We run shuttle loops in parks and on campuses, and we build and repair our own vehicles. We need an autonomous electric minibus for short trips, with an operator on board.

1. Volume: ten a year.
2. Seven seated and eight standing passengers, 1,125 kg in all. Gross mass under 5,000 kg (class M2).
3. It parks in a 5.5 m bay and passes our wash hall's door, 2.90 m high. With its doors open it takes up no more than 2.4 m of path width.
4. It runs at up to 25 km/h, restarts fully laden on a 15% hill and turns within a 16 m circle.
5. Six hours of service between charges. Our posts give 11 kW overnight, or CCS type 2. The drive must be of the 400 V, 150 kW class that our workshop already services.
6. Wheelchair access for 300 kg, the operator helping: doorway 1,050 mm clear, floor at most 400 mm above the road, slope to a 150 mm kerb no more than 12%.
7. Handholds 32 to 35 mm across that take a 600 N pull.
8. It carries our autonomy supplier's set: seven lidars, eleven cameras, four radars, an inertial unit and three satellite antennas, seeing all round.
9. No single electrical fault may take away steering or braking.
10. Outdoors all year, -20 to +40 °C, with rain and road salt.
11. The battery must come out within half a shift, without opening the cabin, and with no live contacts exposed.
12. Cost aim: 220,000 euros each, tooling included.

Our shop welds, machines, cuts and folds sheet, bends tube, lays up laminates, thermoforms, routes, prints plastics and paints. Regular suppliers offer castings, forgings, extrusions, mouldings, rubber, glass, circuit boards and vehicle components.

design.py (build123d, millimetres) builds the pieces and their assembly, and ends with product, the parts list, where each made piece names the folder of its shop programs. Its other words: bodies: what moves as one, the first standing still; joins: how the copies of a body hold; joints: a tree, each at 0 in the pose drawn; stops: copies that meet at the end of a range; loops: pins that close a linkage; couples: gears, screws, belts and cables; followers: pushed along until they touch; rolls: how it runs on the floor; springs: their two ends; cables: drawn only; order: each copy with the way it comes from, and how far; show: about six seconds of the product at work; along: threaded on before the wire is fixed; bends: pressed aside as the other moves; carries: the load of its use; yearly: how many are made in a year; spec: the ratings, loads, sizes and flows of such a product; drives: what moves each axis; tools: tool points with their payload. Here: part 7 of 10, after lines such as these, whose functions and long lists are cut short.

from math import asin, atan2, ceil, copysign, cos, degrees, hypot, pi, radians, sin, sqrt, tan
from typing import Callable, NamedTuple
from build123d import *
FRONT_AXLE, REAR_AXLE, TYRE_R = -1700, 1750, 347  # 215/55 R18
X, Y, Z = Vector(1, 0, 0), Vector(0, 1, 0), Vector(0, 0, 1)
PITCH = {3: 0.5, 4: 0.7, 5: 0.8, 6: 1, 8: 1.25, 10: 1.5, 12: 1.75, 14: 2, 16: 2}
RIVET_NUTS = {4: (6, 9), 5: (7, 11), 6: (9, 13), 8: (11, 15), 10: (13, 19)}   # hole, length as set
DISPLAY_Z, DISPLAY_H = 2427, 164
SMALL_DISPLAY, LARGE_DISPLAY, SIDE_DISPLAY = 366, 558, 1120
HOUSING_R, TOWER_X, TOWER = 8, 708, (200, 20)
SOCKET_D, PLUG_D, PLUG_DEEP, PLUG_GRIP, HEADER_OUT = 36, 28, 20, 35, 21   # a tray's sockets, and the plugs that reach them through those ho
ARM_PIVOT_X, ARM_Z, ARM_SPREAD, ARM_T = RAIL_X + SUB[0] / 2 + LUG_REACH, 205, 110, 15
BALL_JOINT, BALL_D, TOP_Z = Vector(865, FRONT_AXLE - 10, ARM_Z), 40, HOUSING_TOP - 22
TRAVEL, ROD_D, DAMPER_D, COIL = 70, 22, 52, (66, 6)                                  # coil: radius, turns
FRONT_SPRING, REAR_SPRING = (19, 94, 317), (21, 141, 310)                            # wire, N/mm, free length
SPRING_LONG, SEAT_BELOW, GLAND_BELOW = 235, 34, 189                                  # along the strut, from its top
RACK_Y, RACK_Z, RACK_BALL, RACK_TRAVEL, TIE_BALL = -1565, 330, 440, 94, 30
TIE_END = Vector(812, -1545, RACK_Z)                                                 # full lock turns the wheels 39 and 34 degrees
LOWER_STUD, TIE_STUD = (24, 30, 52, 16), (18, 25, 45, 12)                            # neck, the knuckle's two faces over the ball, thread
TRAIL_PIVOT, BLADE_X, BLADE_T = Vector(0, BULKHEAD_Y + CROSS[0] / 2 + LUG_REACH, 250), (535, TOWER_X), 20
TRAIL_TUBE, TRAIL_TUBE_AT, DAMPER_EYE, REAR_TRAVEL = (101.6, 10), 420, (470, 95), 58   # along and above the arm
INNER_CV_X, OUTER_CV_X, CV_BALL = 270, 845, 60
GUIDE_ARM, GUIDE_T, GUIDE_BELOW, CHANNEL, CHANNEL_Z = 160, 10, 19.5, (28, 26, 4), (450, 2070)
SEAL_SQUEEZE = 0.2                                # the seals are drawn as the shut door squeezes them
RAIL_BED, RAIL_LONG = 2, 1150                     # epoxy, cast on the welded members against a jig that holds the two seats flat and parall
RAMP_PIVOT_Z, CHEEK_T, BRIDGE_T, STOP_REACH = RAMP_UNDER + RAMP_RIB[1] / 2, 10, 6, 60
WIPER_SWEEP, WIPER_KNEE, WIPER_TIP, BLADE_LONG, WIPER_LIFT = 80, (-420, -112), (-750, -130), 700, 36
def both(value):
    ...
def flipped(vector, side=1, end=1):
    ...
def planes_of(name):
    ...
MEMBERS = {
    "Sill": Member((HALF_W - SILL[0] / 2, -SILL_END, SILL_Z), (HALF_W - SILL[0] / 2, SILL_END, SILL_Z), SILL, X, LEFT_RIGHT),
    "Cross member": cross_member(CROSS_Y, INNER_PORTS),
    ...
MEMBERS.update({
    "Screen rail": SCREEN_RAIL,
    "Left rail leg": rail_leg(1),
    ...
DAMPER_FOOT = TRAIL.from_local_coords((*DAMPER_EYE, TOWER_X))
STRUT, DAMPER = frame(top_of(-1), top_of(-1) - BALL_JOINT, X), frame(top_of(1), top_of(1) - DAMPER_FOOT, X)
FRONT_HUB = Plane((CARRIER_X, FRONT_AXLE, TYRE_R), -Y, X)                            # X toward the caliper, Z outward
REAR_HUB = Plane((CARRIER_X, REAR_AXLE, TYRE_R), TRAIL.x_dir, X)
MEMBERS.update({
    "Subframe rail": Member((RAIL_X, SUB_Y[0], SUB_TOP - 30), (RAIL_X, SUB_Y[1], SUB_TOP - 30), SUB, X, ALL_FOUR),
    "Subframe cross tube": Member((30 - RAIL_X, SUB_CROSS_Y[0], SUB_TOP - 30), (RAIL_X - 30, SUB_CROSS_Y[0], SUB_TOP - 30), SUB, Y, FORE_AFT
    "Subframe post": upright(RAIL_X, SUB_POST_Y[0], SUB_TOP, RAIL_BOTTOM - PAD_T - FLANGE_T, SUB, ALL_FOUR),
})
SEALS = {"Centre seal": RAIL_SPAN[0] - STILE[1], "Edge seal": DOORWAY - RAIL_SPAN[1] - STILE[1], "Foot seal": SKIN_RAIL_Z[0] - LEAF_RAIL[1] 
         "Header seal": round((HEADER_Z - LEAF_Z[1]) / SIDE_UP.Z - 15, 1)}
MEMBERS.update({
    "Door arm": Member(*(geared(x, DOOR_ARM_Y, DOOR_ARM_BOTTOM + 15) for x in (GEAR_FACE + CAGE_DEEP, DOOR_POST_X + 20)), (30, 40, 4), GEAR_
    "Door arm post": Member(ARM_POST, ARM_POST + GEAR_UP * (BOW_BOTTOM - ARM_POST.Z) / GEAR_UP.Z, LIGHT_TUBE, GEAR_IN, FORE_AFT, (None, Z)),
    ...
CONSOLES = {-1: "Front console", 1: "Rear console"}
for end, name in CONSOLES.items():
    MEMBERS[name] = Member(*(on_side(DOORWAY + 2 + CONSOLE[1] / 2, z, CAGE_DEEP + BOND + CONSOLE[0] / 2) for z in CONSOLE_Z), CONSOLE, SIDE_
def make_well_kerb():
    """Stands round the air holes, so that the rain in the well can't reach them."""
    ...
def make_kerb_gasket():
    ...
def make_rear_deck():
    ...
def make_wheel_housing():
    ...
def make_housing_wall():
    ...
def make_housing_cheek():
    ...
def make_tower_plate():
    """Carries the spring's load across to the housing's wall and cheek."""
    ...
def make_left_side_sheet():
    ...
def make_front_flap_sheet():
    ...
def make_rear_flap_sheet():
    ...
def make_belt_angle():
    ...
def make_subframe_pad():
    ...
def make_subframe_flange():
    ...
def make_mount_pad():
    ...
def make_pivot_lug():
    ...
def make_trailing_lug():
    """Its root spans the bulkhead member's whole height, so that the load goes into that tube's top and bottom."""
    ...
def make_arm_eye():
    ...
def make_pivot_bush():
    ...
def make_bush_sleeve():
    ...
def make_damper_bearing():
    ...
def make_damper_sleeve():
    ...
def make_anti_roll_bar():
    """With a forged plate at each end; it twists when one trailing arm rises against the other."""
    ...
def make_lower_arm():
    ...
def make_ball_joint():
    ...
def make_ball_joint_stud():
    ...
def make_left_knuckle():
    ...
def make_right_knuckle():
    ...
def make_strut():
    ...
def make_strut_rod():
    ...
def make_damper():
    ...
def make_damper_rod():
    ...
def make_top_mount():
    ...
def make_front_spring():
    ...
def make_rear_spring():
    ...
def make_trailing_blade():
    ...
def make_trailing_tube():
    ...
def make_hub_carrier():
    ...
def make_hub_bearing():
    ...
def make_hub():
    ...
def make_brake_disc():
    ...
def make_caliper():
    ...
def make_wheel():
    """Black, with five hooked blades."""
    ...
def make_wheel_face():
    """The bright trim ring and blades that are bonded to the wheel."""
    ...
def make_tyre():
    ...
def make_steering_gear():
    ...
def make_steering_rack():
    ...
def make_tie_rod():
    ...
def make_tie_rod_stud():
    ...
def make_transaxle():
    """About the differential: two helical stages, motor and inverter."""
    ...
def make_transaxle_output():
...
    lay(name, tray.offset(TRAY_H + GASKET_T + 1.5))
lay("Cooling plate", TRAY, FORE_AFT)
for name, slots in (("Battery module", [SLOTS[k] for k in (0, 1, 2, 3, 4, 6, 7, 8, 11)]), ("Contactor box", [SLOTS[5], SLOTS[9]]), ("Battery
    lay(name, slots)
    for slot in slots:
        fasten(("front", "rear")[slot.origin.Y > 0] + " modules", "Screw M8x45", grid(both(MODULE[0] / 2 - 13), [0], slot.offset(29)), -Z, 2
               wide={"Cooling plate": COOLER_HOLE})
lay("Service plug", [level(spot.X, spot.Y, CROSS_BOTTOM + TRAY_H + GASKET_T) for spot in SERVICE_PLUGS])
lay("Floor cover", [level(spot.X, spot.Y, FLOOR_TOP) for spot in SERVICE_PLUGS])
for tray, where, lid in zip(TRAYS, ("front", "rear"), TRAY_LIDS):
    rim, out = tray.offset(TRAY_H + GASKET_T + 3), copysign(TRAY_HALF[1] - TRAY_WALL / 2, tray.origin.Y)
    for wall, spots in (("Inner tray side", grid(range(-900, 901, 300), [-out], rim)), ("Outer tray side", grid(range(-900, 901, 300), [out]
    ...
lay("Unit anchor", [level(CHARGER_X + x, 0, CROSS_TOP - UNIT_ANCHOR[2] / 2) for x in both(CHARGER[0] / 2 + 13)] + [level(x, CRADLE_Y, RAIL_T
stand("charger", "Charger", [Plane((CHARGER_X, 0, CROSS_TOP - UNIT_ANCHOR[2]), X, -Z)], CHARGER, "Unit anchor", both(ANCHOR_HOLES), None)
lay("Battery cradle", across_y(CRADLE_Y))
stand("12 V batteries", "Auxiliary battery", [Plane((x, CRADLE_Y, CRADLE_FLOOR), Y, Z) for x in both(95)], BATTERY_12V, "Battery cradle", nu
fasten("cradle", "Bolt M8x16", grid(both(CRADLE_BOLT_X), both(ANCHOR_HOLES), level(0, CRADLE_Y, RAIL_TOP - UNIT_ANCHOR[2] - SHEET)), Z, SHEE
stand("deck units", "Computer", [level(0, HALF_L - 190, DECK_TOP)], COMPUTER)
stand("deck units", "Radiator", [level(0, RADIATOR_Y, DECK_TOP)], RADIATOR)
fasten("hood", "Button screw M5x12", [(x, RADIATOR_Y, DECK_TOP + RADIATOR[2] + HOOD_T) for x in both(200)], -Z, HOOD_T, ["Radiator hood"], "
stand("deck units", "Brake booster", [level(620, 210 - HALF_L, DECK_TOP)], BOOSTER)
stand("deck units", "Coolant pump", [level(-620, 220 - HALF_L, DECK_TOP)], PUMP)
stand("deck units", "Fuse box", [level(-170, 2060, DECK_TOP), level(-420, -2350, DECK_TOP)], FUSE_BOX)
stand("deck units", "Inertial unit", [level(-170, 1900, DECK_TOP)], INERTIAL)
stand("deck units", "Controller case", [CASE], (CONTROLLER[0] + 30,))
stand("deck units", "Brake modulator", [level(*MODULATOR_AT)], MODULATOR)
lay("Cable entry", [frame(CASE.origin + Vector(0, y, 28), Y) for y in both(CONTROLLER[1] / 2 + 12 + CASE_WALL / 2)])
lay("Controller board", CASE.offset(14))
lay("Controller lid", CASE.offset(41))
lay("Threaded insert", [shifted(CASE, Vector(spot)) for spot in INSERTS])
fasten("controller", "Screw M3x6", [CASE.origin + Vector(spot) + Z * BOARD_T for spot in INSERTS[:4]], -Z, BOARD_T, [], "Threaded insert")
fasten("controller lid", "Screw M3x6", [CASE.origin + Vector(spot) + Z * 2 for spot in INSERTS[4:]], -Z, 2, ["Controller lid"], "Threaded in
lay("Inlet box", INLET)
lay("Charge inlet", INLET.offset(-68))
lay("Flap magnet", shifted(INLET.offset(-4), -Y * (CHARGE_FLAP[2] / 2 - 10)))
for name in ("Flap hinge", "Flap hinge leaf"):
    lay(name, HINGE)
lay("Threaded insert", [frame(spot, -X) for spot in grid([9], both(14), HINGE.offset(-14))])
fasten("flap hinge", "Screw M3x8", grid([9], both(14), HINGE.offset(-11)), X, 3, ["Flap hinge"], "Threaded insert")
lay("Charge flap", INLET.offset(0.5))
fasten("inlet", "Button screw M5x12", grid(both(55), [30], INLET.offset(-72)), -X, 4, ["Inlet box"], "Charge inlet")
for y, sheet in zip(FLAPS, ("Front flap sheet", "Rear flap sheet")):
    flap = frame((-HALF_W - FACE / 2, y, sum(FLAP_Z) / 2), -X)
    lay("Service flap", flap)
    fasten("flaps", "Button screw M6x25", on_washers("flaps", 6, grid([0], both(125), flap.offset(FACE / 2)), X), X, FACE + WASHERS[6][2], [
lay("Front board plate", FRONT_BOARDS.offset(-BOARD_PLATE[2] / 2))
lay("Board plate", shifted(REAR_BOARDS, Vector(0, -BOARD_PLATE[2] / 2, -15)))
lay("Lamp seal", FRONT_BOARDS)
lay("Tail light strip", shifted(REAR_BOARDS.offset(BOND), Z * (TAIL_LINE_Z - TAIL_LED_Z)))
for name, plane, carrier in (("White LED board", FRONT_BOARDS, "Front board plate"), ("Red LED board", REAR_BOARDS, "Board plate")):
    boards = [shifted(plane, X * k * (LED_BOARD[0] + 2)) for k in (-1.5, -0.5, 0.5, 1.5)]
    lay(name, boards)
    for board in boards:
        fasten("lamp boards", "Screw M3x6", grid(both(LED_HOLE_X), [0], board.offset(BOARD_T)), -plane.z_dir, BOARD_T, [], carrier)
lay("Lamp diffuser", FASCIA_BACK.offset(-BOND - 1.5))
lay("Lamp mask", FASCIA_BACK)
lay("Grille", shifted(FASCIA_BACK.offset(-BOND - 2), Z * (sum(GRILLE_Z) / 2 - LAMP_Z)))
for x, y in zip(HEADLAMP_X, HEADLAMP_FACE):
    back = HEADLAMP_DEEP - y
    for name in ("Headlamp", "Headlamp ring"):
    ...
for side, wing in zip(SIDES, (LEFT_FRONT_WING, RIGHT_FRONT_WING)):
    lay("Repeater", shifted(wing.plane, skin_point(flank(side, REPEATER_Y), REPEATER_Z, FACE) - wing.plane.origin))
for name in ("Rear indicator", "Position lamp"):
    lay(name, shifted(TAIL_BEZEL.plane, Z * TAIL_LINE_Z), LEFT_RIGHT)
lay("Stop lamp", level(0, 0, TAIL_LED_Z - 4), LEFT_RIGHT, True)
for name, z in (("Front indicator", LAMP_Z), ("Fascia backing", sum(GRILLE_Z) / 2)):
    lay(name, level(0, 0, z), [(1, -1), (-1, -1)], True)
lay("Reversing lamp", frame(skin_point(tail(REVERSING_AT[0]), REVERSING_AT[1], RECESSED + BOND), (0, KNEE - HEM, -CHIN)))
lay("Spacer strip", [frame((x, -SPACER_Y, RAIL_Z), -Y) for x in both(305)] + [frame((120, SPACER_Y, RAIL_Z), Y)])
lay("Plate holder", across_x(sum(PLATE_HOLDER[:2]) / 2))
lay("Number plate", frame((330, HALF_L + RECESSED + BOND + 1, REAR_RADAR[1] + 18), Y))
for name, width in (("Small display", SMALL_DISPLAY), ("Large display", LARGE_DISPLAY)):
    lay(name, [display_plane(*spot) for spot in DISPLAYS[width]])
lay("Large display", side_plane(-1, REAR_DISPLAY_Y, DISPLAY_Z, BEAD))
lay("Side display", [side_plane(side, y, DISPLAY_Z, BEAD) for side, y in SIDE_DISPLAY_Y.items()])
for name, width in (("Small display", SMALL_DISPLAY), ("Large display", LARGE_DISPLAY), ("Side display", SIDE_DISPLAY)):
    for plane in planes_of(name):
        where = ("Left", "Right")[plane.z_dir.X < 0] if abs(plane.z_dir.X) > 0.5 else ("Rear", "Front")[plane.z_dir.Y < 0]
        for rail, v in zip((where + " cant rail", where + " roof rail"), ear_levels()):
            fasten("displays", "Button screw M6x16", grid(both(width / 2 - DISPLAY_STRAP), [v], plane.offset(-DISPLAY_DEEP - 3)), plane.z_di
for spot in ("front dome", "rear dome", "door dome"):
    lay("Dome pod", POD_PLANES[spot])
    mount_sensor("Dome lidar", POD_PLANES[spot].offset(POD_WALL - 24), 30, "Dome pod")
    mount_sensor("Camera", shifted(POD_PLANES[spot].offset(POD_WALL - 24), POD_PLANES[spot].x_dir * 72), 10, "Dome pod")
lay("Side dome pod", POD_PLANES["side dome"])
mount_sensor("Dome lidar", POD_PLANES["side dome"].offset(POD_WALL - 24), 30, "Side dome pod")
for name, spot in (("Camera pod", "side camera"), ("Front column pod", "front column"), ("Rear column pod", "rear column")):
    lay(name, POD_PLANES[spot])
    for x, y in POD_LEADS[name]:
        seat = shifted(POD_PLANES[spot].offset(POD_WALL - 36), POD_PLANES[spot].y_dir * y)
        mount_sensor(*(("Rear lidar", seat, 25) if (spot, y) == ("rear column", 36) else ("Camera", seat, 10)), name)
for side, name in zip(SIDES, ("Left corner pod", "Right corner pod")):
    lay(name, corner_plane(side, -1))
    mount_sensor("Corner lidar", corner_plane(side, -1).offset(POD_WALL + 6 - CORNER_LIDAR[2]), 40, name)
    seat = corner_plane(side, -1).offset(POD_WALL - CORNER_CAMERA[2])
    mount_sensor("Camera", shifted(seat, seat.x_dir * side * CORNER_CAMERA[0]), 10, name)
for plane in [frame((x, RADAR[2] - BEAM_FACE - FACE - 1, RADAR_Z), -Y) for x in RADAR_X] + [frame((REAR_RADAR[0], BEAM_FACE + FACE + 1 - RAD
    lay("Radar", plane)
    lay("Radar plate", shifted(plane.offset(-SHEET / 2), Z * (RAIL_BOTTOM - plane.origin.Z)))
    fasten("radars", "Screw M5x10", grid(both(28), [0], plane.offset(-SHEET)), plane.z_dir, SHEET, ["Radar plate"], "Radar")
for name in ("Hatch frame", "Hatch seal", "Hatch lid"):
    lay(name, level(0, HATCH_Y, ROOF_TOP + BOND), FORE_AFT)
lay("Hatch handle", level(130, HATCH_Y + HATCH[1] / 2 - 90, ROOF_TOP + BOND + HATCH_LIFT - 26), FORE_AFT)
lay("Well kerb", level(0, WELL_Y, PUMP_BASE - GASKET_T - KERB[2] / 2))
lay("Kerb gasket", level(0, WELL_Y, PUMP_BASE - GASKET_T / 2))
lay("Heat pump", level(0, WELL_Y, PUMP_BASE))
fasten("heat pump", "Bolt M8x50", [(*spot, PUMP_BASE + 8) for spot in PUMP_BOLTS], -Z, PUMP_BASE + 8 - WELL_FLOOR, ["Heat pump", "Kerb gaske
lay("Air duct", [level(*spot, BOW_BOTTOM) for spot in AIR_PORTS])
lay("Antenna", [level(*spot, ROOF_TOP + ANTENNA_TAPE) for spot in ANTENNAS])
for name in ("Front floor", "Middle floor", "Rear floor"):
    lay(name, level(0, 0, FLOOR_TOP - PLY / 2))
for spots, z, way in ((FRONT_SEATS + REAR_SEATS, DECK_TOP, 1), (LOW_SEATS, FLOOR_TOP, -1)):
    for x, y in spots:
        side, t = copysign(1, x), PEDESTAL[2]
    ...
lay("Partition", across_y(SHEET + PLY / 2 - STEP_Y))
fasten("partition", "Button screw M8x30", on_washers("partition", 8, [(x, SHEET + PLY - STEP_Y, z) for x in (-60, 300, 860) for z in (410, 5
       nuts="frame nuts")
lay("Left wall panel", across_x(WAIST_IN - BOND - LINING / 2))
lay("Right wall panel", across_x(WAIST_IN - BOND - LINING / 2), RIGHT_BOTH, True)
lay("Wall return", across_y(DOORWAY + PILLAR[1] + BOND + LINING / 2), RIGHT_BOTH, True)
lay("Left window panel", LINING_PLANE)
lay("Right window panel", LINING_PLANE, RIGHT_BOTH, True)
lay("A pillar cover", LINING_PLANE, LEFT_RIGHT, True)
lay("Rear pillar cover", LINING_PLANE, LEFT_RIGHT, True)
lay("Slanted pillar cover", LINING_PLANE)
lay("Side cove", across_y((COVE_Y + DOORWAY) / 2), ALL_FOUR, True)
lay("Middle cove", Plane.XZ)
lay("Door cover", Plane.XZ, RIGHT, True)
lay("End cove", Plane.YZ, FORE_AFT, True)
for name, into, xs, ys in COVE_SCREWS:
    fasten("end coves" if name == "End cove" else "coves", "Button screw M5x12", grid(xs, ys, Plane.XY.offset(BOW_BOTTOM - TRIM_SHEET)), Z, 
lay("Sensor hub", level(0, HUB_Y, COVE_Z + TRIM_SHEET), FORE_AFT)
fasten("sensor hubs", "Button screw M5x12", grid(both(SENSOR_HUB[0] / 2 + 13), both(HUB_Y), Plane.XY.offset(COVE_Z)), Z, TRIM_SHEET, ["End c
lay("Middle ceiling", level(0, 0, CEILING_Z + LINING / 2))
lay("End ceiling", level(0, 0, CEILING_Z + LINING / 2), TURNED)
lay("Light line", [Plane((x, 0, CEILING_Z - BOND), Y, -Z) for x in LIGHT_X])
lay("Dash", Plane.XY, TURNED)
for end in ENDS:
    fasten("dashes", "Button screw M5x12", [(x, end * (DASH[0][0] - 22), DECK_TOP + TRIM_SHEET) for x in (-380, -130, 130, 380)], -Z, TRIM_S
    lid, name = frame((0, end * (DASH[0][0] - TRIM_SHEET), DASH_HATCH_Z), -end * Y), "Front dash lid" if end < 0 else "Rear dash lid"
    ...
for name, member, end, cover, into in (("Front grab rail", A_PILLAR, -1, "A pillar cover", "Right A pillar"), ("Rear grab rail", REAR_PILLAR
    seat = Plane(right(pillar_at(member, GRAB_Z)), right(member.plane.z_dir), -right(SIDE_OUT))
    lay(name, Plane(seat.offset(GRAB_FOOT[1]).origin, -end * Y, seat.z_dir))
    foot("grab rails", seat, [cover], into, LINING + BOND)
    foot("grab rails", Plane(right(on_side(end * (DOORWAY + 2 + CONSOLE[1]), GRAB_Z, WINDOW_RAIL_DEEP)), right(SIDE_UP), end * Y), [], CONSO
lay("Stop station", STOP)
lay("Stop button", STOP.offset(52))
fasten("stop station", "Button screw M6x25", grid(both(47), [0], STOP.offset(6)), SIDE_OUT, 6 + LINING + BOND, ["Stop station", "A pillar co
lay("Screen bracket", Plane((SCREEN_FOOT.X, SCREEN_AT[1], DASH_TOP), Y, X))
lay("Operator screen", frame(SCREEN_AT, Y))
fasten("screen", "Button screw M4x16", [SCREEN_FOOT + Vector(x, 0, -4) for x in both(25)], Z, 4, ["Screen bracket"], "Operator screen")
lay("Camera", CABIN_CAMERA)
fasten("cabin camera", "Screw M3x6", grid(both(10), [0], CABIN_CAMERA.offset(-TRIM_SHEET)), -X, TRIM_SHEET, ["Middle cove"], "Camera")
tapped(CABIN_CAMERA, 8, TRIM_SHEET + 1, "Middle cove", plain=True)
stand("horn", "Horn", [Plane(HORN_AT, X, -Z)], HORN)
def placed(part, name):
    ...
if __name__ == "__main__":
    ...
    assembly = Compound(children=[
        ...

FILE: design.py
        *placed(make_rear_deck(), "Rear deck"),  # Rear deck
        *placed(make_wheel_housing(), "Wheel housing"),  # Wheel housing
        *placed(make_housing_wall(), "Housing wall"),  # Housing wall
        *placed(make_housing_cheek(), "Housing cheek"),  # Housing cheek
        *placed(make_tower_plate(), "Tower plate"),  # Tower plate
        *placed(make_left_side_sheet(), "Left side sheet"),  # Left side sheet
        *placed(make_front_flap_sheet(), "Front flap sheet"),  # Front flap sheet
        *placed(make_rear_flap_sheet(), "Rear flap sheet"),  # Rear flap sheet
        *placed(make_belt_angle(), "Belt angle"),  # Belt angle
        *placed(make_subframe_pad(), "Subframe pad"),  # Subframe pad
        *placed(make_subframe_flange(), "Subframe flange"),  # Subframe flange
        *placed(make_bolt_m12x25(), "Bolt M12x25"),  # Bolt M12x25
        *placed(make_pivot_lug(), "Pivot lug"),  # Pivot lug
        *placed(make_trailing_lug(), "Trailing lug"),  # Trailing lug
        *placed(make_arm_eye(), "Arm eye"),  # Arm eye
        *placed(make_pivot_bush(), "Pivot bush"),  # Pivot bush
        *placed(make_bush_sleeve(), "Bush sleeve"),  # Bush sleeve
        *placed(make_bolt_m14x100(), "Bolt M14x100"),  # Bolt M14x100
        *placed(make_nut_m14(), "Nut M14"),  # Nut M14
        *placed(make_lower_arm(), "Lower arm"),  # Lower arm
        *placed(make_ball_joint(), "Ball joint"),  # Ball joint
        *placed(make_ball_joint_stud(), "Ball joint stud"),  # Ball joint stud
        *placed(make_left_knuckle(), "Left knuckle"),  # Left knuckle
        *placed(make_right_knuckle(), "Right knuckle"),  # Right knuckle
        *placed(make_top_mount(), "Top mount"),  # Top mount
        *placed(make_strut(), "Strut"),  # Strut
        *placed(make_strut_rod(), "Strut rod"),  # Strut rod
        *placed(make_damper(), "Damper"),  # Damper
        *placed(make_damper_rod(), "Damper rod"),  # Damper rod
        *placed(make_front_spring(), "Front spring"),  # Front spring
        *placed(make_rear_spring(), "Rear spring"),  # Rear spring
        *placed(make_trailing_blade(), "Trailing blade"),  # Trailing blade
        *placed(make_damper_bearing(), "Damper bearing"),  # Damper bearing
        *placed(make_damper_sleeve(), "Damper sleeve"),  # Damper sleeve
        *placed(make_anti_roll_bar(), "Anti-roll bar"),  # Anti-roll bar
        *placed(make_trailing_tube(), "Trailing tube"),  # Trailing tube
        *placed(make_hub_carrier(), "Hub carrier"),  # Hub carrier
        *placed(make_hub_bearing(), "Hub bearing"),  # Hub bearing
        *placed(make_hub(), "Hub"),  # Hub
        *placed(make_brake_disc(), "Brake disc"),  # Brake disc
        *placed(make_caliper(), "Caliper"),  # Caliper
        *placed(make_wheel(), "Wheel"),  # Wheel
        *placed(make_wheel_face(), "Wheel face"),  # Wheel face
        *placed(make_tyre(), "Tyre"),  # Tyre
        *placed(make_bolt_m12x35(), "Bolt M12x35"),  # Bolt M12x35
        *placed(make_wheel_bolt_m14x45(), "Wheel bolt M14x45"),  # Wheel bolt M14x45
        *placed(make_bolt_m10x35(), "Bolt M10x35"),  # Bolt M10x35
        *placed(make_bolt_m14x30(), "Bolt M14x30"),  # Bolt M14x30
        *placed(make_nut_m16(), "Nut M16"),  # Nut M16
        *placed(make_nut_m12(), "Nut M12"),  # Nut M12
        *placed(make_bolt_m12x65(), "Bolt M12x65"),  # Bolt M12x65
        *placed(make_steering_gear(), "Steering gear"),  # Steering gear
        *placed(make_steering_rack(), "Steering rack"),  # Steering rack
        *placed(make_tie_rod(), "Tie rod"),  # Tie rod
        *placed(make_tie_rod_stud(), "Tie rod stud"),  # Tie rod stud
        *placed(make_mount_pad(), "Mount pad"),  # Mount pad
        *placed(make_transaxle(), "Transaxle"),  # Transaxle
        *placed(make_transaxle_output(), "Transaxle output"),  # Transaxle output
        *placed(make_drive_shaft(), "Drive shaft"),  # Drive shaft
        *placed(make_outer_joint(), "Outer joint"),  # Outer joint
        *placed(make_drive_mount(), "Drive mount"),  # Drive mount
        *placed(make_rebound_pad(), "Rebound pad"),  # Rebound pad
        *placed(make_mount_sleeve(), "Mount sleeve"),  # Mount sleeve
        *placed(make_lead_bush(), "Lead bush"),  # Lead bush
        *placed(make_plug_rail(), "Plug rail"),  # Plug rail
        *placed(make_plug_block(), "Plug block"),  # Plug block
        *placed(make_door_carrier(), "Door carrier"),  # Door carrier
        *placed(make_leaf_track(), "Leaf track"),  # Leaf track
        *placed(make_leaf_block(), "Leaf block"),  # Leaf block
        *placed(make_plug_actuator(), "Plug actuator"),  # Plug actuator
        *placed(make_plug_actuator_rod(), "Plug actuator rod"),  # Plug actuator rod
        *placed(make_door_motor(), "Door motor"),  # Door motor
        *placed(make_door_screw(), "Door screw"),  # Door screw
        *placed(make_door_nut(), "Door nut"),  # Door nut
        *placed(make_leaf_hanger(), "Leaf hanger"),  # Leaf hanger
        *placed(make_guide_channel(), "Guide channel"),  # Guide channel
        *placed(make_door_column(), "Door column"),  # Door column
        *placed(make_column_bracket(), "Column bracket"),  # Column bracket
        *placed(make_guide_pivot(), "Guide pivot"),  # Guide pivot
        *placed(make_pivot_washer(), "Pivot washer"),  # Pivot washer
        *placed(make_guide_arm(), "Guide arm"),  # Guide arm
        *placed(make_guide_roller(), "Guide roller"),  # Guide roller
        *placed(make_centre_seal(), "Centre seal"),  # Centre seal
        *placed(make_edge_seal(), "Edge seal"),  # Edge seal
        *placed(make_foot_seal(), "Foot seal"),  # Foot seal
        *placed(make_header_seal(), "Header seal"),  # Header seal
        *placed(make_leaf_lining(), "Leaf lining"),  # Leaf lining
        *placed(make_door_button(), "Door button"),  # Door button
        *placed(make_screw_m5x20(), "Screw M5x20"),  # Screw M5x20
        *placed(make_rivet_nut_m5(), "Rivet nut M5"),  # Rivet nut M5
        *placed(make_screw_m6x25(), "Screw M6x25"),  # Screw M6x25
        *placed(make_screw_m5x16(), "Screw M5x16"),  # Screw M5x16
        *placed(make_screw_m6x20(), "Screw M6x20"),  # Screw M6x20
        *placed(make_rivet_nut_m6(), "Rivet nut M6"),  # Rivet nut M6
        *placed(make_screw_m6x16(), "Screw M6x16"),  # Screw M6x16
        *placed(make_bolt_m8x25(), "Bolt M8x25"),  # Bolt M8x25
        *placed(make_rivet_nut_m8(), "Rivet nut M8"),  # Rivet nut M8
        *placed(make_ramp_rail(), "Ramp rail"),  # Ramp rail
        *placed(make_rail_bed(), "Rail bed"),  # Rail bed
        *placed(make_ramp_block(), "Ramp block"),  # Ramp block
        *placed(make_ramp_cheek(), "Ramp cheek"),  # Ramp cheek
        *placed(make_ramp_bridge(), "Ramp bridge"),  # Ramp bridge
        *placed(make_ramp_deck(), "Ramp deck"),  # Ramp deck
        *placed(make_ramp_pin(), "Ramp pin"),  # Ramp pin
        *placed(make_tail_lever(), "Tail lever"),  # Tail lever
        *placed(make_roller_post(), "Roller post"),  # Roller post
        *placed(make_tail_roller(), "Tail roller"),  # Tail roller
        *placed(make_cam_track(), "Cam track"),  # Cam track
        *placed(make_ramp_motor(), "Ramp motor"),  # Ramp motor
        *placed(make_ramp_bearing(), "Ramp bearing"),  # Ramp bearing
        *placed(make_ramp_screw(), "Ramp screw"),  # Ramp screw
        *placed(make_ramp_nut(), "Ramp nut"),  # Ramp nut
        *placed(make_bolt_m8x40(), "Bolt M8x40"),  # Bolt M8x40
        *placed(make_pan_tab(), "Pan tab"),  # Pan tab
        *placed(make_ramp_pan(), "Ramp pan"),  # Ramp pan
        *placed(make_button_screw_m5x12(), "Button screw M5x12"),  # Button screw M5x12
        *placed(make_wiper_motor(), "Wiper motor"),  # Wiper motor
        *placed(make_wiper_spindle(), "Wiper spindle"),  # Wiper spindle
        *placed(make_wiper_arm(), "Wiper arm"),  # Wiper arm
        *placed(make_wiper_blade(), "Wiper blade"),  # Wiper blade
        *placed(make_nut_m10(), "Nut M10"),  # Nut M10
        *placed(make_tray_base(), "Tray base"),  # Tray base
        *placed(make_inner_tray_side(), "Inner tray side"),  # Inner tray side
        *placed(make_outer_tray_side(), "Outer tray side"),  # Outer tray side
        *placed(make_tray_end(), "Tray end"),  # Tray end
        *placed(make_coolant_socket(), "Coolant socket"),  # Coolant socket
        *placed(make_coolant_plug(), "Coolant plug"),  # Coolant plug
        *placed(make_port_cap(), "Port cap"),  # Port cap
        *placed(make_signal_socket(), "Signal socket"),  # Signal socket
        *placed(make_signal_plug(), "Signal plug"),  # Signal plug
        *placed(make_power_socket(), "Power socket"),  # Power socket
        *placed(make_power_plug(), "Power plug"),  # Power plug
        *placed(make_burst_vent(), "Burst vent"),  # Burst vent
        *placed(make_cable_bush(), "Cable bush"),  # Cable bush
        *placed(make_blanking_plug(), "Blanking plug"),  # Blanking plug
        *placed(make_pillar_grommet(), "Pillar grommet"),  # Pillar grommet
        *placed(make_deck_grommet(), "Deck grommet"),  # Deck grommet
        *placed(make_lid_gasket(), "Lid gasket"),  # Lid gasket
        *placed(make_front_tray_lid(), "Front tray lid"),  # Front tray lid
        *placed(make_rear_tray_lid(), "Rear tray lid"),  # Rear tray lid
        *placed(make_cooling_plate(), "Cooling plate"),  # Cooling plate
        *placed(make_battery_module(), "Battery module"),  # Battery module
        *placed(make_screw_m8x45(), "Screw M8x45"),  # Screw M8x45
        *placed(make_contactor_box(), "Contactor box"),  # Contactor box
        *placed(make_battery_monitor(), "Battery monitor"),  # Battery monitor
        *placed(make_service_plug(), "Service plug"),  # Service plug
        *placed(make_floor_cover(), "Floor cover"),  # Floor cover
        *placed(make_bolt_m10x30(), "Bolt M10x30"),  # Bolt M10x30
        *placed(make_rivet_nut_m10(), "Rivet nut M10"),  # Rivet nut M10
        *placed(make_unit_anchor(), "Unit anchor"),  # Unit anchor
        *placed(make_charger(), "Charger"),  # Charger
        *placed(make_bolt_m8x16(), "Bolt M8x16"),  # Bolt M8x16
        *placed(make_battery_cradle(), "Battery cradle"),  # Battery cradle
        *placed(make_auxiliary_battery(), "Auxiliary battery"),  # Auxiliary battery
        *placed(make_bolt_m8x20(), "Bolt M8x20"),  # Bolt M8x20
        *placed(make_computer(), "Computer"),  # Computer
        *placed(make_radiator(), "Radiator"),  # Radiator
        *placed(make_brake_booster(), "Brake booster"),  # Brake booster
        *placed(make_coolant_pump(), "Coolant pump"),  # Coolant pump
        *placed(make_fuse_box(), "Fuse box"),  # Fuse box
        *placed(make_inertial_unit(), "Inertial unit"),  # Inertial unit
        *placed(make_horn(), "Horn"),  # Horn
        *placed(make_controller_case(), "Controller case"),  # Controller case
        *placed(make_brake_modulator(), "Brake modulator"),  # Brake modulator
        *placed(make_cable_entry(), "Cable entry"),  # Cable entry
        *placed(make_controller_board(), "Controller board"),  # Controller board
        *placed(make_controller_lid(), "Controller lid"),  # Controller lid
        *placed(make_threaded_insert(), "Threaded insert"),  # Threaded insert
        *placed(make_screw_m3x6(), "Screw M3x6"),  # Screw M3x6
        *placed(make_inlet_box(), "Inlet box"),  # Inlet box
        *placed(make_charge_inlet(), "Charge inlet"),  # Charge inlet
        *placed(make_flap_magnet(), "Flap magnet"),  # Flap magnet
        *placed(make_flap_hinge(), "Flap hinge"),  # Flap hinge
        *placed(make_flap_hinge_leaf(), "Flap hinge leaf"),  # Flap hinge leaf
        *placed(make_screw_m3x8(), "Screw M3x8"),  # Screw M3x8
        *placed(make_charge_flap(), "Charge flap"),  # Charge flap
        *placed(make_service_flap(), "Service flap"),  # Service flap
        *placed(make_washer_m6(), "Washer M6"),  # Washer M6
        *placed(make_button_screw_m6x25(), "Button screw M6x25"),  # Button screw M6x25
        *placed(make_front_board_plate(), "Front board plate"),  # Front board plate
        *placed(make_board_plate(), "Board plate"),  # Board plate
        *placed(make_lamp_seal(), "Lamp seal"),  # Lamp seal
        *placed(make_tail_light_strip(), "Tail light strip"),  # Tail light strip
        *placed(make_white_led_board(), "White LED board"),  # White LED board
        *placed(make_red_led_board(), "Red LED board"),  # Red LED board
        *placed(make_lamp_diffuser(), "Lamp diffuser"),  # Lamp diffuser
        *placed(make_lamp_mask(), "Lamp mask"),  # Lamp mask
        *placed(make_grille(), "Grille"),  # Grille
        *placed(make_headlamp(), "Headlamp"),  # Headlamp
        *placed(make_headlamp_ring(), "Headlamp ring"),  # Headlamp ring
        *placed(make_lamp_bracket(), "Lamp bracket"),  # Lamp bracket
        *placed(make_screw_m5x10(), "Screw M5x10"),  # Screw M5x10
        *placed(make_repeater(), "Repeater"),  # Repeater
        *placed(make_rear_indicator(), "Rear indicator"),  # Rear indicator
        *placed(make_position_lamp(), "Position lamp"),  # Position lamp
        *placed(make_stop_lamp(), "Stop lamp"),  # Stop lamp
        *placed(make_front_indicator(), "Front indicator"),  # Front indicator
        *placed(make_fascia_backing(), "Fascia backing"),  # Fascia backing
        *placed(make_reversing_lamp(), "Reversing lamp"),  # Reversing lamp
        *placed(make_spacer_strip(), "Spacer strip"),  # Spacer strip
        *placed(make_plate_holder(), "Plate holder"),  # Plate holder
        *placed(make_number_plate(), "Number plate"),  # Number plate
        *placed(make_small_display(), "Small display"),  # Small display
        *placed(make_large_display(), "Large display"),  # Large display
        *placed(make_side_display(), "Side display"),  # Side display
        *placed(make_button_screw_m6x16(), "Button screw M6x16"),  # Button screw M6x16
        *placed(make_dome_pod(), "Dome pod"),  # Dome pod
        *placed(make_dome_lidar(), "Dome lidar"),  # Dome lidar
        *placed(make_camera(), "Camera"),  # Camera
        *placed(make_side_dome_pod(), "Side dome pod"),  # Side dome pod
        *placed(make_camera_pod(), "Camera pod"),  # Camera pod
        *placed(make_front_column_pod(), "Front column pod"),  # Front column pod
        *placed(make_rear_column_pod(), "Rear column pod"),  # Rear column pod
        *placed(make_rear_lidar(), "Rear lidar"),  # Rear lidar
        *placed(make_left_corner_pod(), "Left corner pod"),  # Left corner pod
        *placed(make_corner_lidar(), "Corner lidar"),  # Corner lidar
        *placed(make_right_corner_pod(), "Right corner pod"),  # Right corner pod
        *placed(make_radar(), "Radar"),  # Radar
        *placed(make_radar_plate(), "Radar plate"),  # Radar plate
        *placed(make_hatch_frame(), "Hatch frame"),  # Hatch frame
        *placed(make_hatch_seal(), "Hatch seal"),  # Hatch seal
        *placed(make_hatch_lid(), "Hatch lid"),  # Hatch lid
        *placed(make_hatch_handle(), "Hatch handle"),  # Hatch handle
        *placed(make_well_kerb(), "Well kerb"),  # Well kerb
        *placed(make_kerb_gasket(), "Kerb gasket"),  # Kerb gasket
        *placed(make_heat_pump(), "Heat pump"),  # Heat pump
        *placed(make_bolt_m8x50(), "Bolt M8x50"),  # Bolt M8x50
        *placed(make_air_duct(), "Air duct"),  # Air duct
        *placed(make_antenna(), "Antenna"),  # Antenna
        *placed(make_front_floor(), "Front floor"),  # Front floor
        *placed(make_middle_floor(), "Middle floor"),  # Middle floor
        *placed(make_rear_floor(), "Rear floor"),  # Rear floor
        *placed(make_seat(), "Seat"),  # Seat
        *placed(make_seat_pedestal(), "Seat pedestal"),  # Seat pedestal
        *placed(make_bolt_m10x25(), "Bolt M10x25"),  # Bolt M10x25
        *placed(make_seat_anchor(), "Seat anchor"),  # Seat anchor
        *placed(make_bolt_m10x20(), "Bolt M10x20"),  # Bolt M10x20
        *placed(make_partition(), "Partition"),  # Partition
        *placed(make_washer_m8(), "Washer M8"),  # Washer M8
        *placed(make_button_screw_m8x30(), "Button screw M8x30"),  # Button screw M8x30
        *placed(make_left_wall_panel(), "Left wall panel"),  # Left wall panel
        *placed(make_right_wall_panel(), "Right wall panel"),  # Right wall panel
        *placed(make_wall_return(), "Wall return"),  # Wall return
        *placed(make_left_window_panel(), "Left window panel"),  # Left window panel
        *placed(make_right_window_panel(), "Right window panel"),  # Right window panel
        *placed(make_a_pillar_cover(), "A pillar cover"),  # A pillar cover
        *placed(make_rear_pillar_cover(), "Rear pillar cover"),  # Rear pillar cover
        *placed(make_slanted_pillar_cover(), "Slanted pillar cover"),  # Slanted pillar cover
        *placed(make_side_cove(), "Side cove"),  # Side cove
        *placed(make_middle_cove(), "Middle cove"),  # Middle cove
        *placed(make_door_cover(), "Door cover"),  # Door cover
        *placed(make_end_cove(), "End cove"),  # End cove
        *placed(make_sensor_hub(), "Sensor hub"),  # Sensor hub
        *placed(make_middle_ceiling(), "Middle ceiling"),  # Middle ceiling
        *placed(make_end_ceiling(), "End ceiling"),  # End ceiling
        *placed(make_light_line(), "Light line"),  # Light line
        *placed(make_dash(), "Dash"),  # Dash
        *placed(make_front_dash_lid(), "Front dash lid"),  # Front dash lid
        *placed(make_pole(), "Pole"),  # Pole
        *placed(make_rail_foot(), "Rail foot"),  # Rail foot
        *placed(make_button_screw_m6x20(), "Button screw M6x20"),  # Button screw M6x20
        *placed(make_emergency_release(), "Emergency release"),  # Emergency release
        *placed(make_button_screw_m4x16(), "Button screw M4x16"),  # Button screw M4x16
        *placed(make_rivet_nut_m4(), "Rivet nut M4"),  # Rivet nut M4
        *placed(make_intercom(), "Intercom"),  # Intercom
        *placed(make_door_light(), "Door light"),  # Door light
        *placed(make_door_rail(), "Door rail"),  # Door rail
        *placed(make_rear_dash_lid(), "Rear dash lid"),  # Rear dash lid
        *placed(make_front_grab_rail(), "Front grab rail"),  # Front grab rail
        *placed(make_rear_grab_rail(), "Rear grab rail"),  # Rear grab rail
        *placed(make_stop_station(), "Stop station"),  # Stop station
        *placed(make_stop_button(), "Stop button"),  # Stop button
        *placed(make_screen_bracket(), "Screen bracket"),  # Screen bracket
        *placed(make_operator_screen(), "Operator screen"),  # Operator screen
    ])


# ==== The product
LIME, ROOF_GREY, BLACK, SLATE, TRIM_GREY, FRAME_GREY = "#b9e02c paint", "#8d9db8 paint", "#101114 paint", "#33364a paint", "#4d535c paint", "#2b2d31 paint"
YELLOW, GLAZING = "#e8d31a paint", "#0b0f12 tinted glass"
S355, S235, EXTRUDED, ALLOY = "structural steel S355", "mild steel S235", "aluminium 6063-T6", "aluminium 5052-H32"
pieces = {}


def made(material, finish, *names):
    for name in names:
        pieces[name] = {"folder": name.lower().replace(" ", "_"), "material": material, "finish": finish}


def thread(male, d, start, end, pitch=None):
    return {"male": male, "d": d, "pitch": pitch or PITCH[d], "from": [round(v, 2) for v in start], "to": [round(v, 2) for v in end]}


def tapped_holes(name):
    """The threads of a bought piece that screws go into."""
    found = []
    for screw in screws:
        if screw.into == name:
            plane = min(planes_of(name), key=lambda p: (p.origin - screw.seat.origin).length)
            ends = (plane.to_local_coords(screw.seat.offset(-depth).origin) for depth in (screw.grip, screw.length + 1))
            found.append(thread(False, screw.d, *ends, 1.5 if "Wheel" in screw.copy else None))
    return [hole for k, hole in enumerate(found) if hole not in found[:k]]


def bought(what, *parts):
    """parts: (name, material, finish, grams, and any studs as (d, from z, to z))."""
    for name, material, finish, grams, *studs in parts:
        threads = tapped_holes(name) + [thread(True, d, (0, 0, z0), (0, 0, z1), *pitch) for d, z0, z1, *pitch in studs]
        pieces[name] = {"bought": what, "material": material, "finish": finish, **({"grams": grams} if grams else {}), **({"threads": threads} if threads else {})}


def all_of(*names):
    return [f"{name}-{k + 1}" for name in names for k in range(len(places[name]))]


def nth(k, *names):
    return [f"{name}-{k}" for name in names]


def two_of(k, *names):
    return nth(2 * k - 1, *names) + nth(2 * k, *names)

made("ABS", LIME, "Cowl", "Bumper", "Right front wing", "Left front wing", "Right rear wing", "Left rear wing", "Left side panel", "Tail panel", "Tail corner", "Front door skin", "Rear door skin",
     "Belt strip", "Service flap")
made("ABS", SLATE, "Fascia", "Plate recess", "Tail bezel", "Front valance", "Rear valance", "Sill cover")
made("ABS", BLACK, *(name for name in places if "band" in name), "Side badge")
made("ABS", ROOF_GREY, "Roof cap", "Ribbed roof", "Well roof")
made("ABS", "black plastic", "Spacer strip", "Lamp mask", "Grille", "Controller lid", "Well kerb")
made("ABS", "#4d535c plastic", "Leaf lining", "Left wall panel", "Right wall panel", "Left window panel", "Right window panel", "A pillar cover", "Rear pillar cover", "Slanted pillar cover",
     "Middle ceiling", "End ceiling", "Wall return")
made("acrylic", "#b3121f plastic", "Tail lens", "Tail line")
made("acrylic", "white plastic", "Lamp diffuser")
LEAF_TUBES = ["Centre stile", "Outer stile", "Leaf rail", "Middle leaf rail", "Kick rail"]
made(S355, FRAME_GREY, *MEMBERS, "Trailing tube")
made(S235, FRAME_GREY, "Left corner rail", "Right corner rail", "Screen hoop")
made(EXTRUDED, BLACK, *LEAF_TUBES, "Guide channel")
made(EXTRUDED, TRIM_GREY, *CONSOLES.values())
made(EXTRUDED, "aluminium", "Ramp rib", "Ramp side rib", "Ramp cross rib", "Roller post", "Inner tray side", "Outer tray side", "Tray end", "Air duct")
made(ALLOY, "aluminium", "Ramp deck", "Tail lever", "Tray base", *TRAY_LIDS, "Ramp pan", "Radiator hood")
made(ALLOY, TRIM_GREY, "Side cove", "Middle cove", "Door cover", "End cove", "Dash", "Front dash lid", "Rear dash lid", "Screen bracket")
made(ALLOY, SLATE, "Plate holder")
made(S235, FRAME_GREY, "Floor pan", "Front deck", "Rear deck", "Wheel housing", "Housing wall", "Housing cheek", "Left side sheet", "Front flap sheet", "Rear flap sheet", "Belt angle",
     "Board plate", "Lamp bracket", "Radar plate", "Battery cradle", "Cam track", "Unit anchor", "Front board plate", "Inner wing", "Arch end", "Step plate", "Pan tab", "Corner bow")
made(S355, FRAME_GREY, "Subframe pad", "Subframe flange", "Seat anchor", "Pivot lug", "Arm eye", "Lower arm", "Trailing blade", "Hub carrier", "Tower plate", "Mount pad", "Seat pedestal",
     "Column bracket", "Trailing lug", "Threshold bar")
made(S355, TRIM_GREY, "Door column", "Guide arm")
made(S355, "zinc steel", "Leaf hanger")
made(S235, "zinc steel", "Door carrier", "Ramp cheek", "Ramp bridge")
made(S235, LIME, "Charge flap")
made(S355, YELLOW, "Pole", "Door rail", "Rail foot")
made(S235, YELLOW, "Front grab rail", "Rear grab rail")
made("plywood", TRIM_GREY, "Front floor", "Middle floor", "Rear floor", "Partition")
made("PA12", "black plastic", *(name for name in places if name.endswith(" pod")), "Inlet box", "Controller case")
made("FR4", "green", "Controller board", "White LED board", "Red LED board")

# Screws without a lock nut go in with thread locker, and the seams between panels are filled with sealant; neither is drawn
for name in places:
    if name.endswith(("pane", "screen")) and name != "Operator screen":
        bought(f"{'toughened' if 'pane' in name else 'laminated'} safety glass 6 mm, tinted, made to size: {name.lower()}", (name, "glass", GLAZING, None))
    if name.endswith(" bead"):
        bought(f"polyurethane body and screen adhesive, laid on primer: {name.lower()}", (name, "rubber", "black rubber", None))
    for style, standard in (("Bolt", "ISO4017"), ("Screw", "ISO4762"), ("Button screw", "ISO7380"), ("Nut", "ISO7040"), ("Washer", "ISO7089")):
        if name.startswith(style + " M"):
            pieces[name] = {"bought": name.replace(style, standard)}
STEEL, IRON, CAST, NYLON, RUBBER = "steel C45", "cast iron", "aluminium A356", "PA6-GF30", "rubber EPDM"
DARK, BRIGHT, TEMPERED = "blackened steel", "ground steel", "alloy steel 42CrMo4"
for d, (hole, long) in RIVET_NUTS.items():
    pieces[f"Rivet nut M{d}"] = {"bought": f"blind rivet nut M{d}, knurled, countersunk head, for a {hole} mm hole", "material": "cold-heading steel C10C", "finish": "zinc steel",
                                 "threads": [thread(False, d, (0, 0, 1.2 * d - long), (0, 0, -long))]}
bought("wheel bolt M14 x 1.5 x 45 with 60 degree cone seat, 10.9", ("Wheel bolt M14x45", STEEL, DARK, 100, (14, 0, -45, 1.5)))
bought("suspension pivot bush 40 x 14 x 60", ("Pivot bush", STEEL, DARK, 180), ("Bush sleeve", STEEL, "zinc steel", 150))
bought("sealed plain bearing 40 x 14 x 60, PTFE-lined, 60 kN", ("Damper bearing", STEEL, DARK, 300), ("Damper sleeve", TEMPERED, BRIGHT, 150))
bought("anti-roll bar 28 with forged end plates, tempered and shot-peened, made to size", ("Anti-roll bar", "spring steel", "black paint", None))
bought("suspension ball joint 40 mm, M16", ("Ball joint", STEEL, DARK, 1450), ("Ball joint stud", TEMPERED, BRIGHT, 440, (16, LOWER_STUD[2] - 7, LOWER_STUD[2] + 22)))
for hand in ("Left", "Right"):
    bought(f"{hand.lower()} steering knuckle of a light van, ductile iron", (hand + " knuckle", "ductile iron", DARK, 9200))
bought("suspension strut set: dampers with bump stops, top mounts and coil springs, front {1} N/mm {2} free, rear {4} N/mm {5} free".format(*FRONT_SPRING, *REAR_SPRING),
       ("Strut", STEEL, "black paint", 5200), ("Strut rod", STEEL, "chrome", 1900), ("Damper", STEEL, "black paint", 4900), ("Damper rod", STEEL, "chrome", 1800), ("Top mount", STEEL, DARK, 1200),
       ("Front spring", "spring steel", "black paint", 5400), ("Rear spring", "spring steel", "black paint", 6500))
bought("wheel hub unit with double-row bearing and speed ring, 5 x 112", ("Hub bearing", "bearing steel 100Cr6", BRIGHT, 2100), ("Hub", "bearing steel 100Cr6", BRIGHT, 2500))
bought("vented brake disc 330 x 26", ("Brake disc", IRON, "grey paint", 11000))
bought("floating brake caliper with pads and parking motor, 12 V", ("Caliper", IRON, DARK, 6200))
# At 5 bar, load index 109 is 1030 kg, and 1390 kg at the bus's 25 km/h; a laden wheel carries 1280 kg at most
bought("alloy wheel 7.5J x 18 ET45, 5 x 112, 1400 kg, with bright trim and van tyre 215/55 R18 C 109/107", ("Wheel", CAST, "#0c0c0e paint", 12500), ("Wheel face", CAST, "#d5d8dc paint", 700),
       ("Tyre", "rubber NR", "#26262a rubber", 13500))
bought(f"electric steering rack, 12 V 900 W, doubled motor, belt and ball screw, 16 kN, {2 * RACK_TRAVEL} mm stroke, with tie rods", ("Steering gear", CAST, "aluminium", 13500),
       ("Steering rack", STEEL, BRIGHT, 5200), ("Tie rod", TEMPERED, DARK, 1200), ("Tie rod stud", TEMPERED, BRIGHT, 200, (12, TIE_STUD[2] - 7, TIE_STUD[2] + 17)))
bought("electric transaxle: motor 400 V 150 kW 310 N m with resolver and inverter, gearbox 11.5:1, differential", ("Transaxle", CAST, "aluminium", 96000), ("Transaxle output", STEEL, DARK, 2400))
bought("drive shaft with constant-velocity joints and boots", ("Drive shaft", STEEL, DARK, 4600), ("Outer joint", STEEL, DARK, 2300, (16, 114, 140)))
bought("captive mount: load rubber 70 x 30", ("Drive mount", "rubber NR", "black rubber", 120))
bought("captive mount: rebound rubber 60 x 12 with spigot", ("Rebound pad", "rubber NR", "black rubber", 50))
bought("captive mount: sleeve 22 x 82 with cap, for M14", ("Mount sleeve", STEEL, "zinc steel", 210))
for rail, carriage, long, grams in (("Plug rail", "Plug block", 220, 490), ("Ramp rail", "Ramp block", RAIL_LONG, 2540)):
    bought(f"profile rail and carriage 20, {long} long, 17.8 kN", (rail, "bearing steel 100Cr6", BRIGHT, grams), (carriage, "bearing steel 100Cr6", BRIGHT, 300))
# A leaf's weight puts 91 N m on its carriage, and a shove of 300 N at waist height 390 N m more
bought("profile rail and roller carriage 25, 1410 long, 27.7 kN, static moment 605 N m", ("Leaf track", "bearing steel 100Cr6", BRIGHT, 4340), ("Leaf block", "bearing steel 100Cr6", BRIGHT, 610))
bought("steel-filled epoxy resin for bedding machine rails, cast in place", ("Rail bed", "resin", "dark grey plastic", 90))
bought("threshold seal, EPDM wedge 23 x 16", ("Threshold seal", RUBBER, "black rubber", None))
bought("linear actuator 12 V 60 W, 102 mm stroke, 600 N, self-locking, with release clutch, encoder and CAN driver", ("Plug actuator", CAST, "aluminium", 1900), ("Plug actuator rod", STEEL, "chrome", 550))
bought("twin lead screw drive 16 x 10 with spur gear motor 12 V 120 W, encoder and CAN driver", ("Door motor", CAST, "aluminium", 2700), ("Door screw", STEEL, BRIGHT, 2100), ("Door nut", "phosphor bronze", "brass", 380))
bought("lead screw drive 20 x 10 with gear motor 12 V 150 W, holding brake, limit switches and CAN driver", ("Ramp motor", CAST, "aluminium", 2600), ("Ramp bearing", CAST, "aluminium", 220), ("Ramp screw", STEEL, BRIGHT, 2800),
       ("Ramp nut", "phosphor bronze", "brass", 1500))
bought("shoulder screw 12 x 15, M10", ("Guide pivot", STEEL, DARK, 40, (10, 0, -16)))
bought("small washer 13 x 20 x 2, ISO 7092, 300 HV", ("Pivot washer", STEEL, "zinc steel", None))
bought("shoulder screw 12 x 35, M10", ("Ramp pin", STEEL, DARK, 53, (10, 0, -CHEEK_T)))
bought("track roller 20 on an M8 stud", ("Guide roller", STEEL, BRIGHT, 50, (8, 0, -GUIDE_T)))
bought("track roller 22 x 12 on an M10 stud", ("Tail roller", STEEL, BRIGHT, 45, (10, 0, -14)))
for name, grams in (("Centre seal", 750), ("Edge seal", 450), ("Foot seal", 130), ("Header seal", 420)):
    bought(f"door seal, hollow EPDM profile 30 x {SEALS[name] / (1 - SEAL_SQUEEZE):.0f}" + ", with contact strip" * (name == "Centre seal"), (name, RUBBER, "black rubber", grams))
bought("lit door push button 12 V, self-adhesive, 60 mm", ("Door button", "PC", "#c9ced6 plastic", 30))
bought("wiper gear motor 12 V 90 W, 40 N m, reversing, with park switch", ("Wiper motor", CAST, DARK, 2600), ("Wiper spindle", STEEL, DARK, 160, (10, WIPER_LIFT + 4.8, WIPER_LIFT + 19)))
bought("sprung wiper arm 760, 12 N at the blade", ("Wiper arm", STEEL, BLACK, 620))
bought("wiper blade 700", ("Wiper blade", RUBBER, "black rubber", 240))
bought("lithium battery module 44 V 6.44 kWh with cell monitor, thermistors and protection", ("Battery module", CAST, "aluminium", 32000))
# Each tray has its own box: with its plug pulled, or its contactors open, none of the tray's sockets is live
bought("battery contactor box 400 V: a main and a charge contactor in each pole, precharge, 400 A fuse, 40 A branch fuse, service plug with interlock",
       ("Contactor box", NYLON, "orange plastic", 8200), ("Service plug", NYLON, "orange plastic", 100))
bought("push-in inspection cover 130, with seal", ("Floor cover", RUBBER, "orange rubber", 190))
for use, rating, finish in (("Power", "400 V 400 A, finger-proof, with interlock", "orange plastic"), ("Signal", "12 V, 12 poles", "black plastic"), ("Coolant", "for 16 mm hose, dry-break", "dark grey plastic")):
    bought(f"{use.lower()} socket {rating}, sealed, for a {SOCKET_D} mm hole", (use + " socket", NYLON, finish, 60))
    bought(f"{use.lower()} plug {rating}, keyed, long reach", (use + " plug", NYLON, finish, 120))
bought(f"sealing cap for a {SOCKET_D} mm hole", ("Port cap", RUBBER, "black rubber", 16))
bought(f"battery breather with burst disc, for a {SOCKET_D} mm hole", ("Burst vent", NYLON, "black plastic", 20))
bought("battery management unit 12 V with insulation monitor", ("Battery monitor", NYLON, "black plastic", 2200))
bought("battery lid gasket, EPDM foam 12 x 3 with 2 mm steel stops at its holes, made to size", ("Lid gasket", "foam", "black rubber", 60))
bought("liquid cooling plate for six modules", ("Cooling plate", ALLOY, "aluminium", 11000))
bought("air-cooled on-board charger 11 kW with DC-DC converter 400 V to 12 V 3 kW", ("Charger", CAST, "aluminium", 19000))
bought("snap bush for a 25 mm hole, 50 long", ("Cable bush", "PA6", "black plastic", 11))
bought("snap bush for a 10 mm hole, 40 long", ("Lead bush", "PA6", "black plastic", 3))
bought("cable grommet for a 25 mm hole, 5 mm wall", ("Pillar grommet", RUBBER, "black rubber", 3))
bought("cable grommet for a 50 mm hole, wall to 4 mm", ("Deck grommet", RUBBER, "black rubber", 5))
bought("blanking plug for a 25 mm hole", ("Blanking plug", RUBBER, "black rubber", 8))
bought("sealed AGM battery 12 V 70 Ah with a fuse for each lead on its terminal, 250 A and 100 A", ("Auxiliary battery", "PP", "black plastic", 21000))
bought("vehicle computer 12 V 600 W with Ethernet switch, router and fans", ("Computer", CAST, "black paint", 16000))
bought("sensor hub 12 V 10 W: Ethernet and CAN switch with fused outputs", ("Sensor hub", CAST, "black paint", 900))
bought("fuse and relay box 12 V", ("Fuse box", NYLON, "black plastic", 1200))
bought("inertial unit 12 V with three satellite receivers", ("Inertial unit", CAST, "red paint", 350))
bought("electronic horn and pedestrian warning sounder 12 V 30 W, sealed", ("Horn", NYLON, "black plastic", 400))
bought("electric brake booster 12 V 400 W with tandem cylinder and tank", ("Brake booster", CAST, "aluminium", 6500))
bought("anti-lock and stability modulator 12 V 500 W; its own pump brakes the bus if the booster fails", ("Brake modulator", CAST, "aluminium", 3200))
bought("radiator with two fans 12 V 160 W", ("Radiator", ALLOY, "black paint", 9500))
bought("coolant pump 12 V 80 W with tank", ("Coolant pump", NYLON, "white plastic", 3200))
bought("roof heat pump 400 V 5 kW with fans", ("Heat pump", CAST, "dark grey paint", 62000))
bought("heat pump gasket, EPDM foam 3 mm with 2 mm stops at its holes, made to size", ("Kerb gasket", "foam", "black rubber", 45))
bought("pierceable cable entry 110 x 24", ("Cable entry", RUBBER, "black rubber", 9))
bought("lamp seal, EPDM frame 6 x 41, made to size", ("Lamp seal", RUBBER, "black rubber", None))
bought("closed-cell foam strip 72 x 3, self-adhesive", ("Fascia backing", "foam", "black rubber", 8))
bought("charge inlet CCS type 2, 125 kW", ("Charge inlet", NYLON, "black plastic", 900))
bought("concealed torque hinge 40, 0.5 N m", ("Flap hinge", "zinc", "zinc steel", 25), ("Flap hinge leaf", "zinc", "zinc steel", 9))
pieces.update({"Flap magnet": {"bought": "MAGNET 12x3"}, "Threaded insert": {"bought": "INSERT M3x6"}})
bought("LED headlamp module 90 mm, 12 V 20 W, with light ring", ("Headlamp", "PC", "#23252b plastic", 520), ("Headlamp ring", "PC", "white plastic", 15))
bought("LED side repeater 12 V 2 W, self-adhesive", ("Repeater", "PC", "#dfe3e6 plastic", 70))
bought("LED rear indicator and position lamp 12 V 4 W, self-adhesive", ("Rear indicator", "PC", "#d9641e plastic", 60), ("Position lamp", "PC", "#b3121f plastic", 30))
bought("LED stop lamp 12 V 4 W, potted, self-adhesive", ("Stop lamp", "PC", "#b3121f plastic", 65))
bought("LED light strip 1100, red, 12 V 10 W, potted, self-adhesive", ("Tail light strip", "PC", "#b3121f plastic", 90))
bought("LED reversing lamp 12 V 5 W, sealed, self-adhesive", ("Reversing lamp", "PC", "#dfe3e6 plastic", 90))
bought("LED front indicator 12 V 4 W, potted, self-adhesive", ("Front indicator", "PC", "#dfe3e6 plastic", 40))
bought("number plate 520 x 114 in its holder", ("Number plate", "ABS", "#3c4054 plastic", 130))
for name, width, grams in (("Small display", SMALL_DISPLAY, 2800), ("Large display", LARGE_DISPLAY, 4200), ("Side display", SIDE_DISPLAY, 8200)):
    bought(f"LED route display {width} x {DISPLAY_H}, 12 V {width // 20} W", (name, ALLOY, "#8f8b92 plastic" if width < SIDE_DISPLAY else "#2c3038 plastic", grams))
bought("camera 12 V 3 W, sealed", ("Camera", CAST, "black paint", 90))
bought("hemispherical lidar 12 V 13 W", ("Dome lidar", CAST, "#14162a paint", 920))
bought("solid-state lidar 12 V 15 W", ("Corner lidar", CAST, "#14162a paint", 750))
bought("spinning lidar 12 V 10 W", ("Rear lidar", CAST, "#14162a paint", 600))
bought("radar 77 GHz 12 V 5 W", ("Radar", "PBT-GF30", "#1c2226 plastic", 280))
bought("satellite antenna 5 V, self-adhesive", ("Antenna", "ASA", "white plastic", 180))
bought("bus roof hatch 1040 x 580 with seal, four friction stays with detents, and emergency handle", ("Hatch frame", CAST, "black paint", 4200), ("Hatch seal", RUBBER, "black rubber", 200),
       ("Hatch lid", "ABS", ROOF_GREY, 7800), ("Hatch handle", NYLON, "red plastic", 90))
bought("padded bus seat 430", ("Seat", NYLON, "#232842 plastic", 12500))
bought("LED light line 12 V 20 W, self-adhesive", ("Light line", "PC", "white plastic", 160))
bought("LED door light 12 V 6 W, self-adhesive", ("Door light", "PC", "#f0503c plastic", 90))
bought("emergency door release with Bowden cable and 12 V contact", ("Emergency release", NYLON, "red plastic", 420))
bought("passenger intercom 12 V", ("Intercom", NYLON, "dark grey plastic", 260))
bought("touch screen 13 inch, 12 V 15 W", ("Operator screen", "ABS", "#c5d3e6 plastic", 1900))
bought("emergency stop station, 40 mm head, 2 NC", ("Stop station", "PC", "yellow plastic", 160), ("Stop button", "PA6", "red plastic", 20))

# ---- What moves
bodies = {"frame": [], "rack": ["Steering rack-1"], "wiper": nth(1, "Wiper spindle", "Wiper arm", "Wiper blade"), "door screw": ["Door screw-1"], "ramp screw": ["Ramp screw-1"],
          "door carrier": all_of("Plug block", "Door carrier", "Leaf track", "Plug actuator rod", "Door motor"),
          "ramp carriage": all_of("Ramp block", "Ramp cheek", "Ramp bridge", "Ramp nut", "Ramp pin") + two_of(3, "Pivot washer"), "charge flap": nth(1, "Charge flap", "Flap hinge leaf"),
          "ramp": all_of("Ramp deck", "Ramp rib", "Ramp side rib", "Ramp cross rib", "Tail lever", "Roller post", "Tail roller")}
joints, loops, stops, springs, drives = [], [], [], [], []


def xyz(vector):
    return [round(v, 4) for v in vector]


def joint(name, kind, on, moves, at, axis, span=None, **more):
    joints.append({"name": name, "type": kind, "on": on, "moves": moves, "at": xyz(at), "axis": xyz(axis), **({"range": span} if span else {}), **more})


WHEEL_PARTS, CORNER_PARTS = ("Hub", "Brake disc", "Wheel", "Wheel face", "Tyre"), ("Hub bearing", "Caliper")
joint("steering", "slide", "frame", "rack", (0, RACK_Y, RACK_Z), X, both(RACK_TRAVEL))
stops += [{"joint": "steering", "at": at, "between": ["Steering rack-1", "Steering gear-1"]} for at in both(RACK_TRAVEL)]
for k, side, hand in ((1, 1, "left"), (2, -1, "right")):
    front, rear, at = "front " + hand, "rear " + hand, lambda point: flipped(point, side)
    bodies.update({
        front + " arm": nth(k, "Lower arm", "Ball joint") + two_of(k, "Arm eye", "Pivot bush"),
        front + " knuckle": [hand.title() + " knuckle-1"] + nth(k, "Ball joint stud", "Tie rod stud", "Strut", *CORNER_PARTS),
        front + " strut rod": nth(k, "Strut rod"), front + " tie rod": nth(k, "Tie rod"), front + " wheel": nth(k, *WHEEL_PARTS),
        rear + " arm": nth(k, "Trailing tube", "Hub carrier") + nth(k + 2, *CORNER_PARTS) + two_of(k + 2, "Arm eye") + two_of(k, "Trailing blade") + nth(k + 8, "Arm eye")
        + nth(k, "Damper bearing") + two_of(k + 1, "Damper bearing"),
        rear + " damper": nth(k, "Damper", "Damper sleeve"), rear + " damper rod": nth(k, "Damper rod"), rear + " wheel": nth(k + 2, *WHEEL_PARTS) + nth(k, "Outer joint"),
        rear + " shaft": nth(k, "Drive shaft"), rear + " output": nth(k, "Transaxle output")})
    joint(front + " suspension", "hinge", "frame", front + " arm", at((ARM_PIVOT_X, BALL_JOINT.Y, ARM_Z)), -side * Y, both(12))
    joint(front + " ball joint", "ball", front + " arm", front + " knuckle", at(BALL_JOINT), at(STRUT.z_dir))
    joint(front + " strut", "slide", front + " knuckle", front + " strut rod", at(STRUT.offset(-GLAND_BELOW).origin), at(STRUT.z_dir), both(TRAVEL))
    joint(front + " tie rod", "ball", "rack", front + " tie rod", at(TIE_ROD.origin), at(TIE_ROD.x_dir))
    joint(front + " wheel", "hinge", front + " knuckle", front + " wheel", at(FRONT_HUB.origin), X)
    joint(rear + " suspension", "hinge", "frame", rear + " arm", at(TRAIL_PIVOT + X * TOWER_X), X, both(7.3))
    joint(rear + " damper eye", "hinge", rear + " arm", rear + " damper", at(DAMPER_FOOT), X)
    joint(rear + " damper", "slide", rear + " damper", rear + " damper rod", at(DAMPER.offset(-GLAND_BELOW).origin), at(DAMPER.z_dir), both(REAR_TRAVEL))
    joint(rear + " wheel", "hinge", rear + " arm", rear + " wheel", at(REAR_HUB.origin), X)
    joint(rear + " outer joint", "ball", rear + " wheel", rear + " shaft", at((OUTER_CV_X, REAR_AXLE, TYRE_R)), X)
    joint(rear + " output", "hinge", "frame", rear + " output", at((INNER_CV_X, REAR_AXLE, TYRE_R)), X)
    loops += [{"between": [front + " strut rod", "frame"], "at": xyz(at(STRUT.origin)), "axis": xyz(at(STRUT.z_dir)), "type": "ball"},
              {"between": [front + " tie rod", front + " knuckle"], "at": xyz(at(TIE_END)), "axis": xyz(Z), "type": "ball"},
              {"between": [rear + " damper rod", "frame"], "at": xyz(at(DAMPER.origin)), "axis": xyz(at(DAMPER.z_dir)), "type": "ball"},
              {"between": [rear + " output", rear + " shaft"], "at": xyz(at((INNER_CV_X, REAR_AXLE, TYRE_R))), "axis": xyz(Y), "type": "slot", "along": xyz(X)}]
    for name, plane, lower, upper in (("Front spring", STRUT, front + " knuckle", front + " strut rod"), ("Rear spring", DAMPER, rear + " damper", rear + " damper rod")):
        springs.append({"copy": f"{name}-{k}", "from": [lower, xyz(at(plane.offset(-SEAT_BELOW - SPRING_LONG).origin))], "to": [upper, xyz(at(plane.offset(-SEAT_BELOW).origin))]})
    # One motor drives both wheels through the differential, and the brake is the caliper's; each wheel is listed with half of the torque
    drives.append({"joint": rear + " wheel", "by": ["Transaxle-1", f"Transaxle output-{k}"], "rated": 860, "peak": 1780, "speed": 1150, "brake": True})
springs.append({"copy": "Anti-roll bar-1", **{key: [f"rear {hand} arm", xyz(ROLL_BAR.offset(side * (BLADE_X[0] - BLADE_T / 2)).origin)] for key, hand, side in (("from", "left", 1), ("to", "right", -1))}})
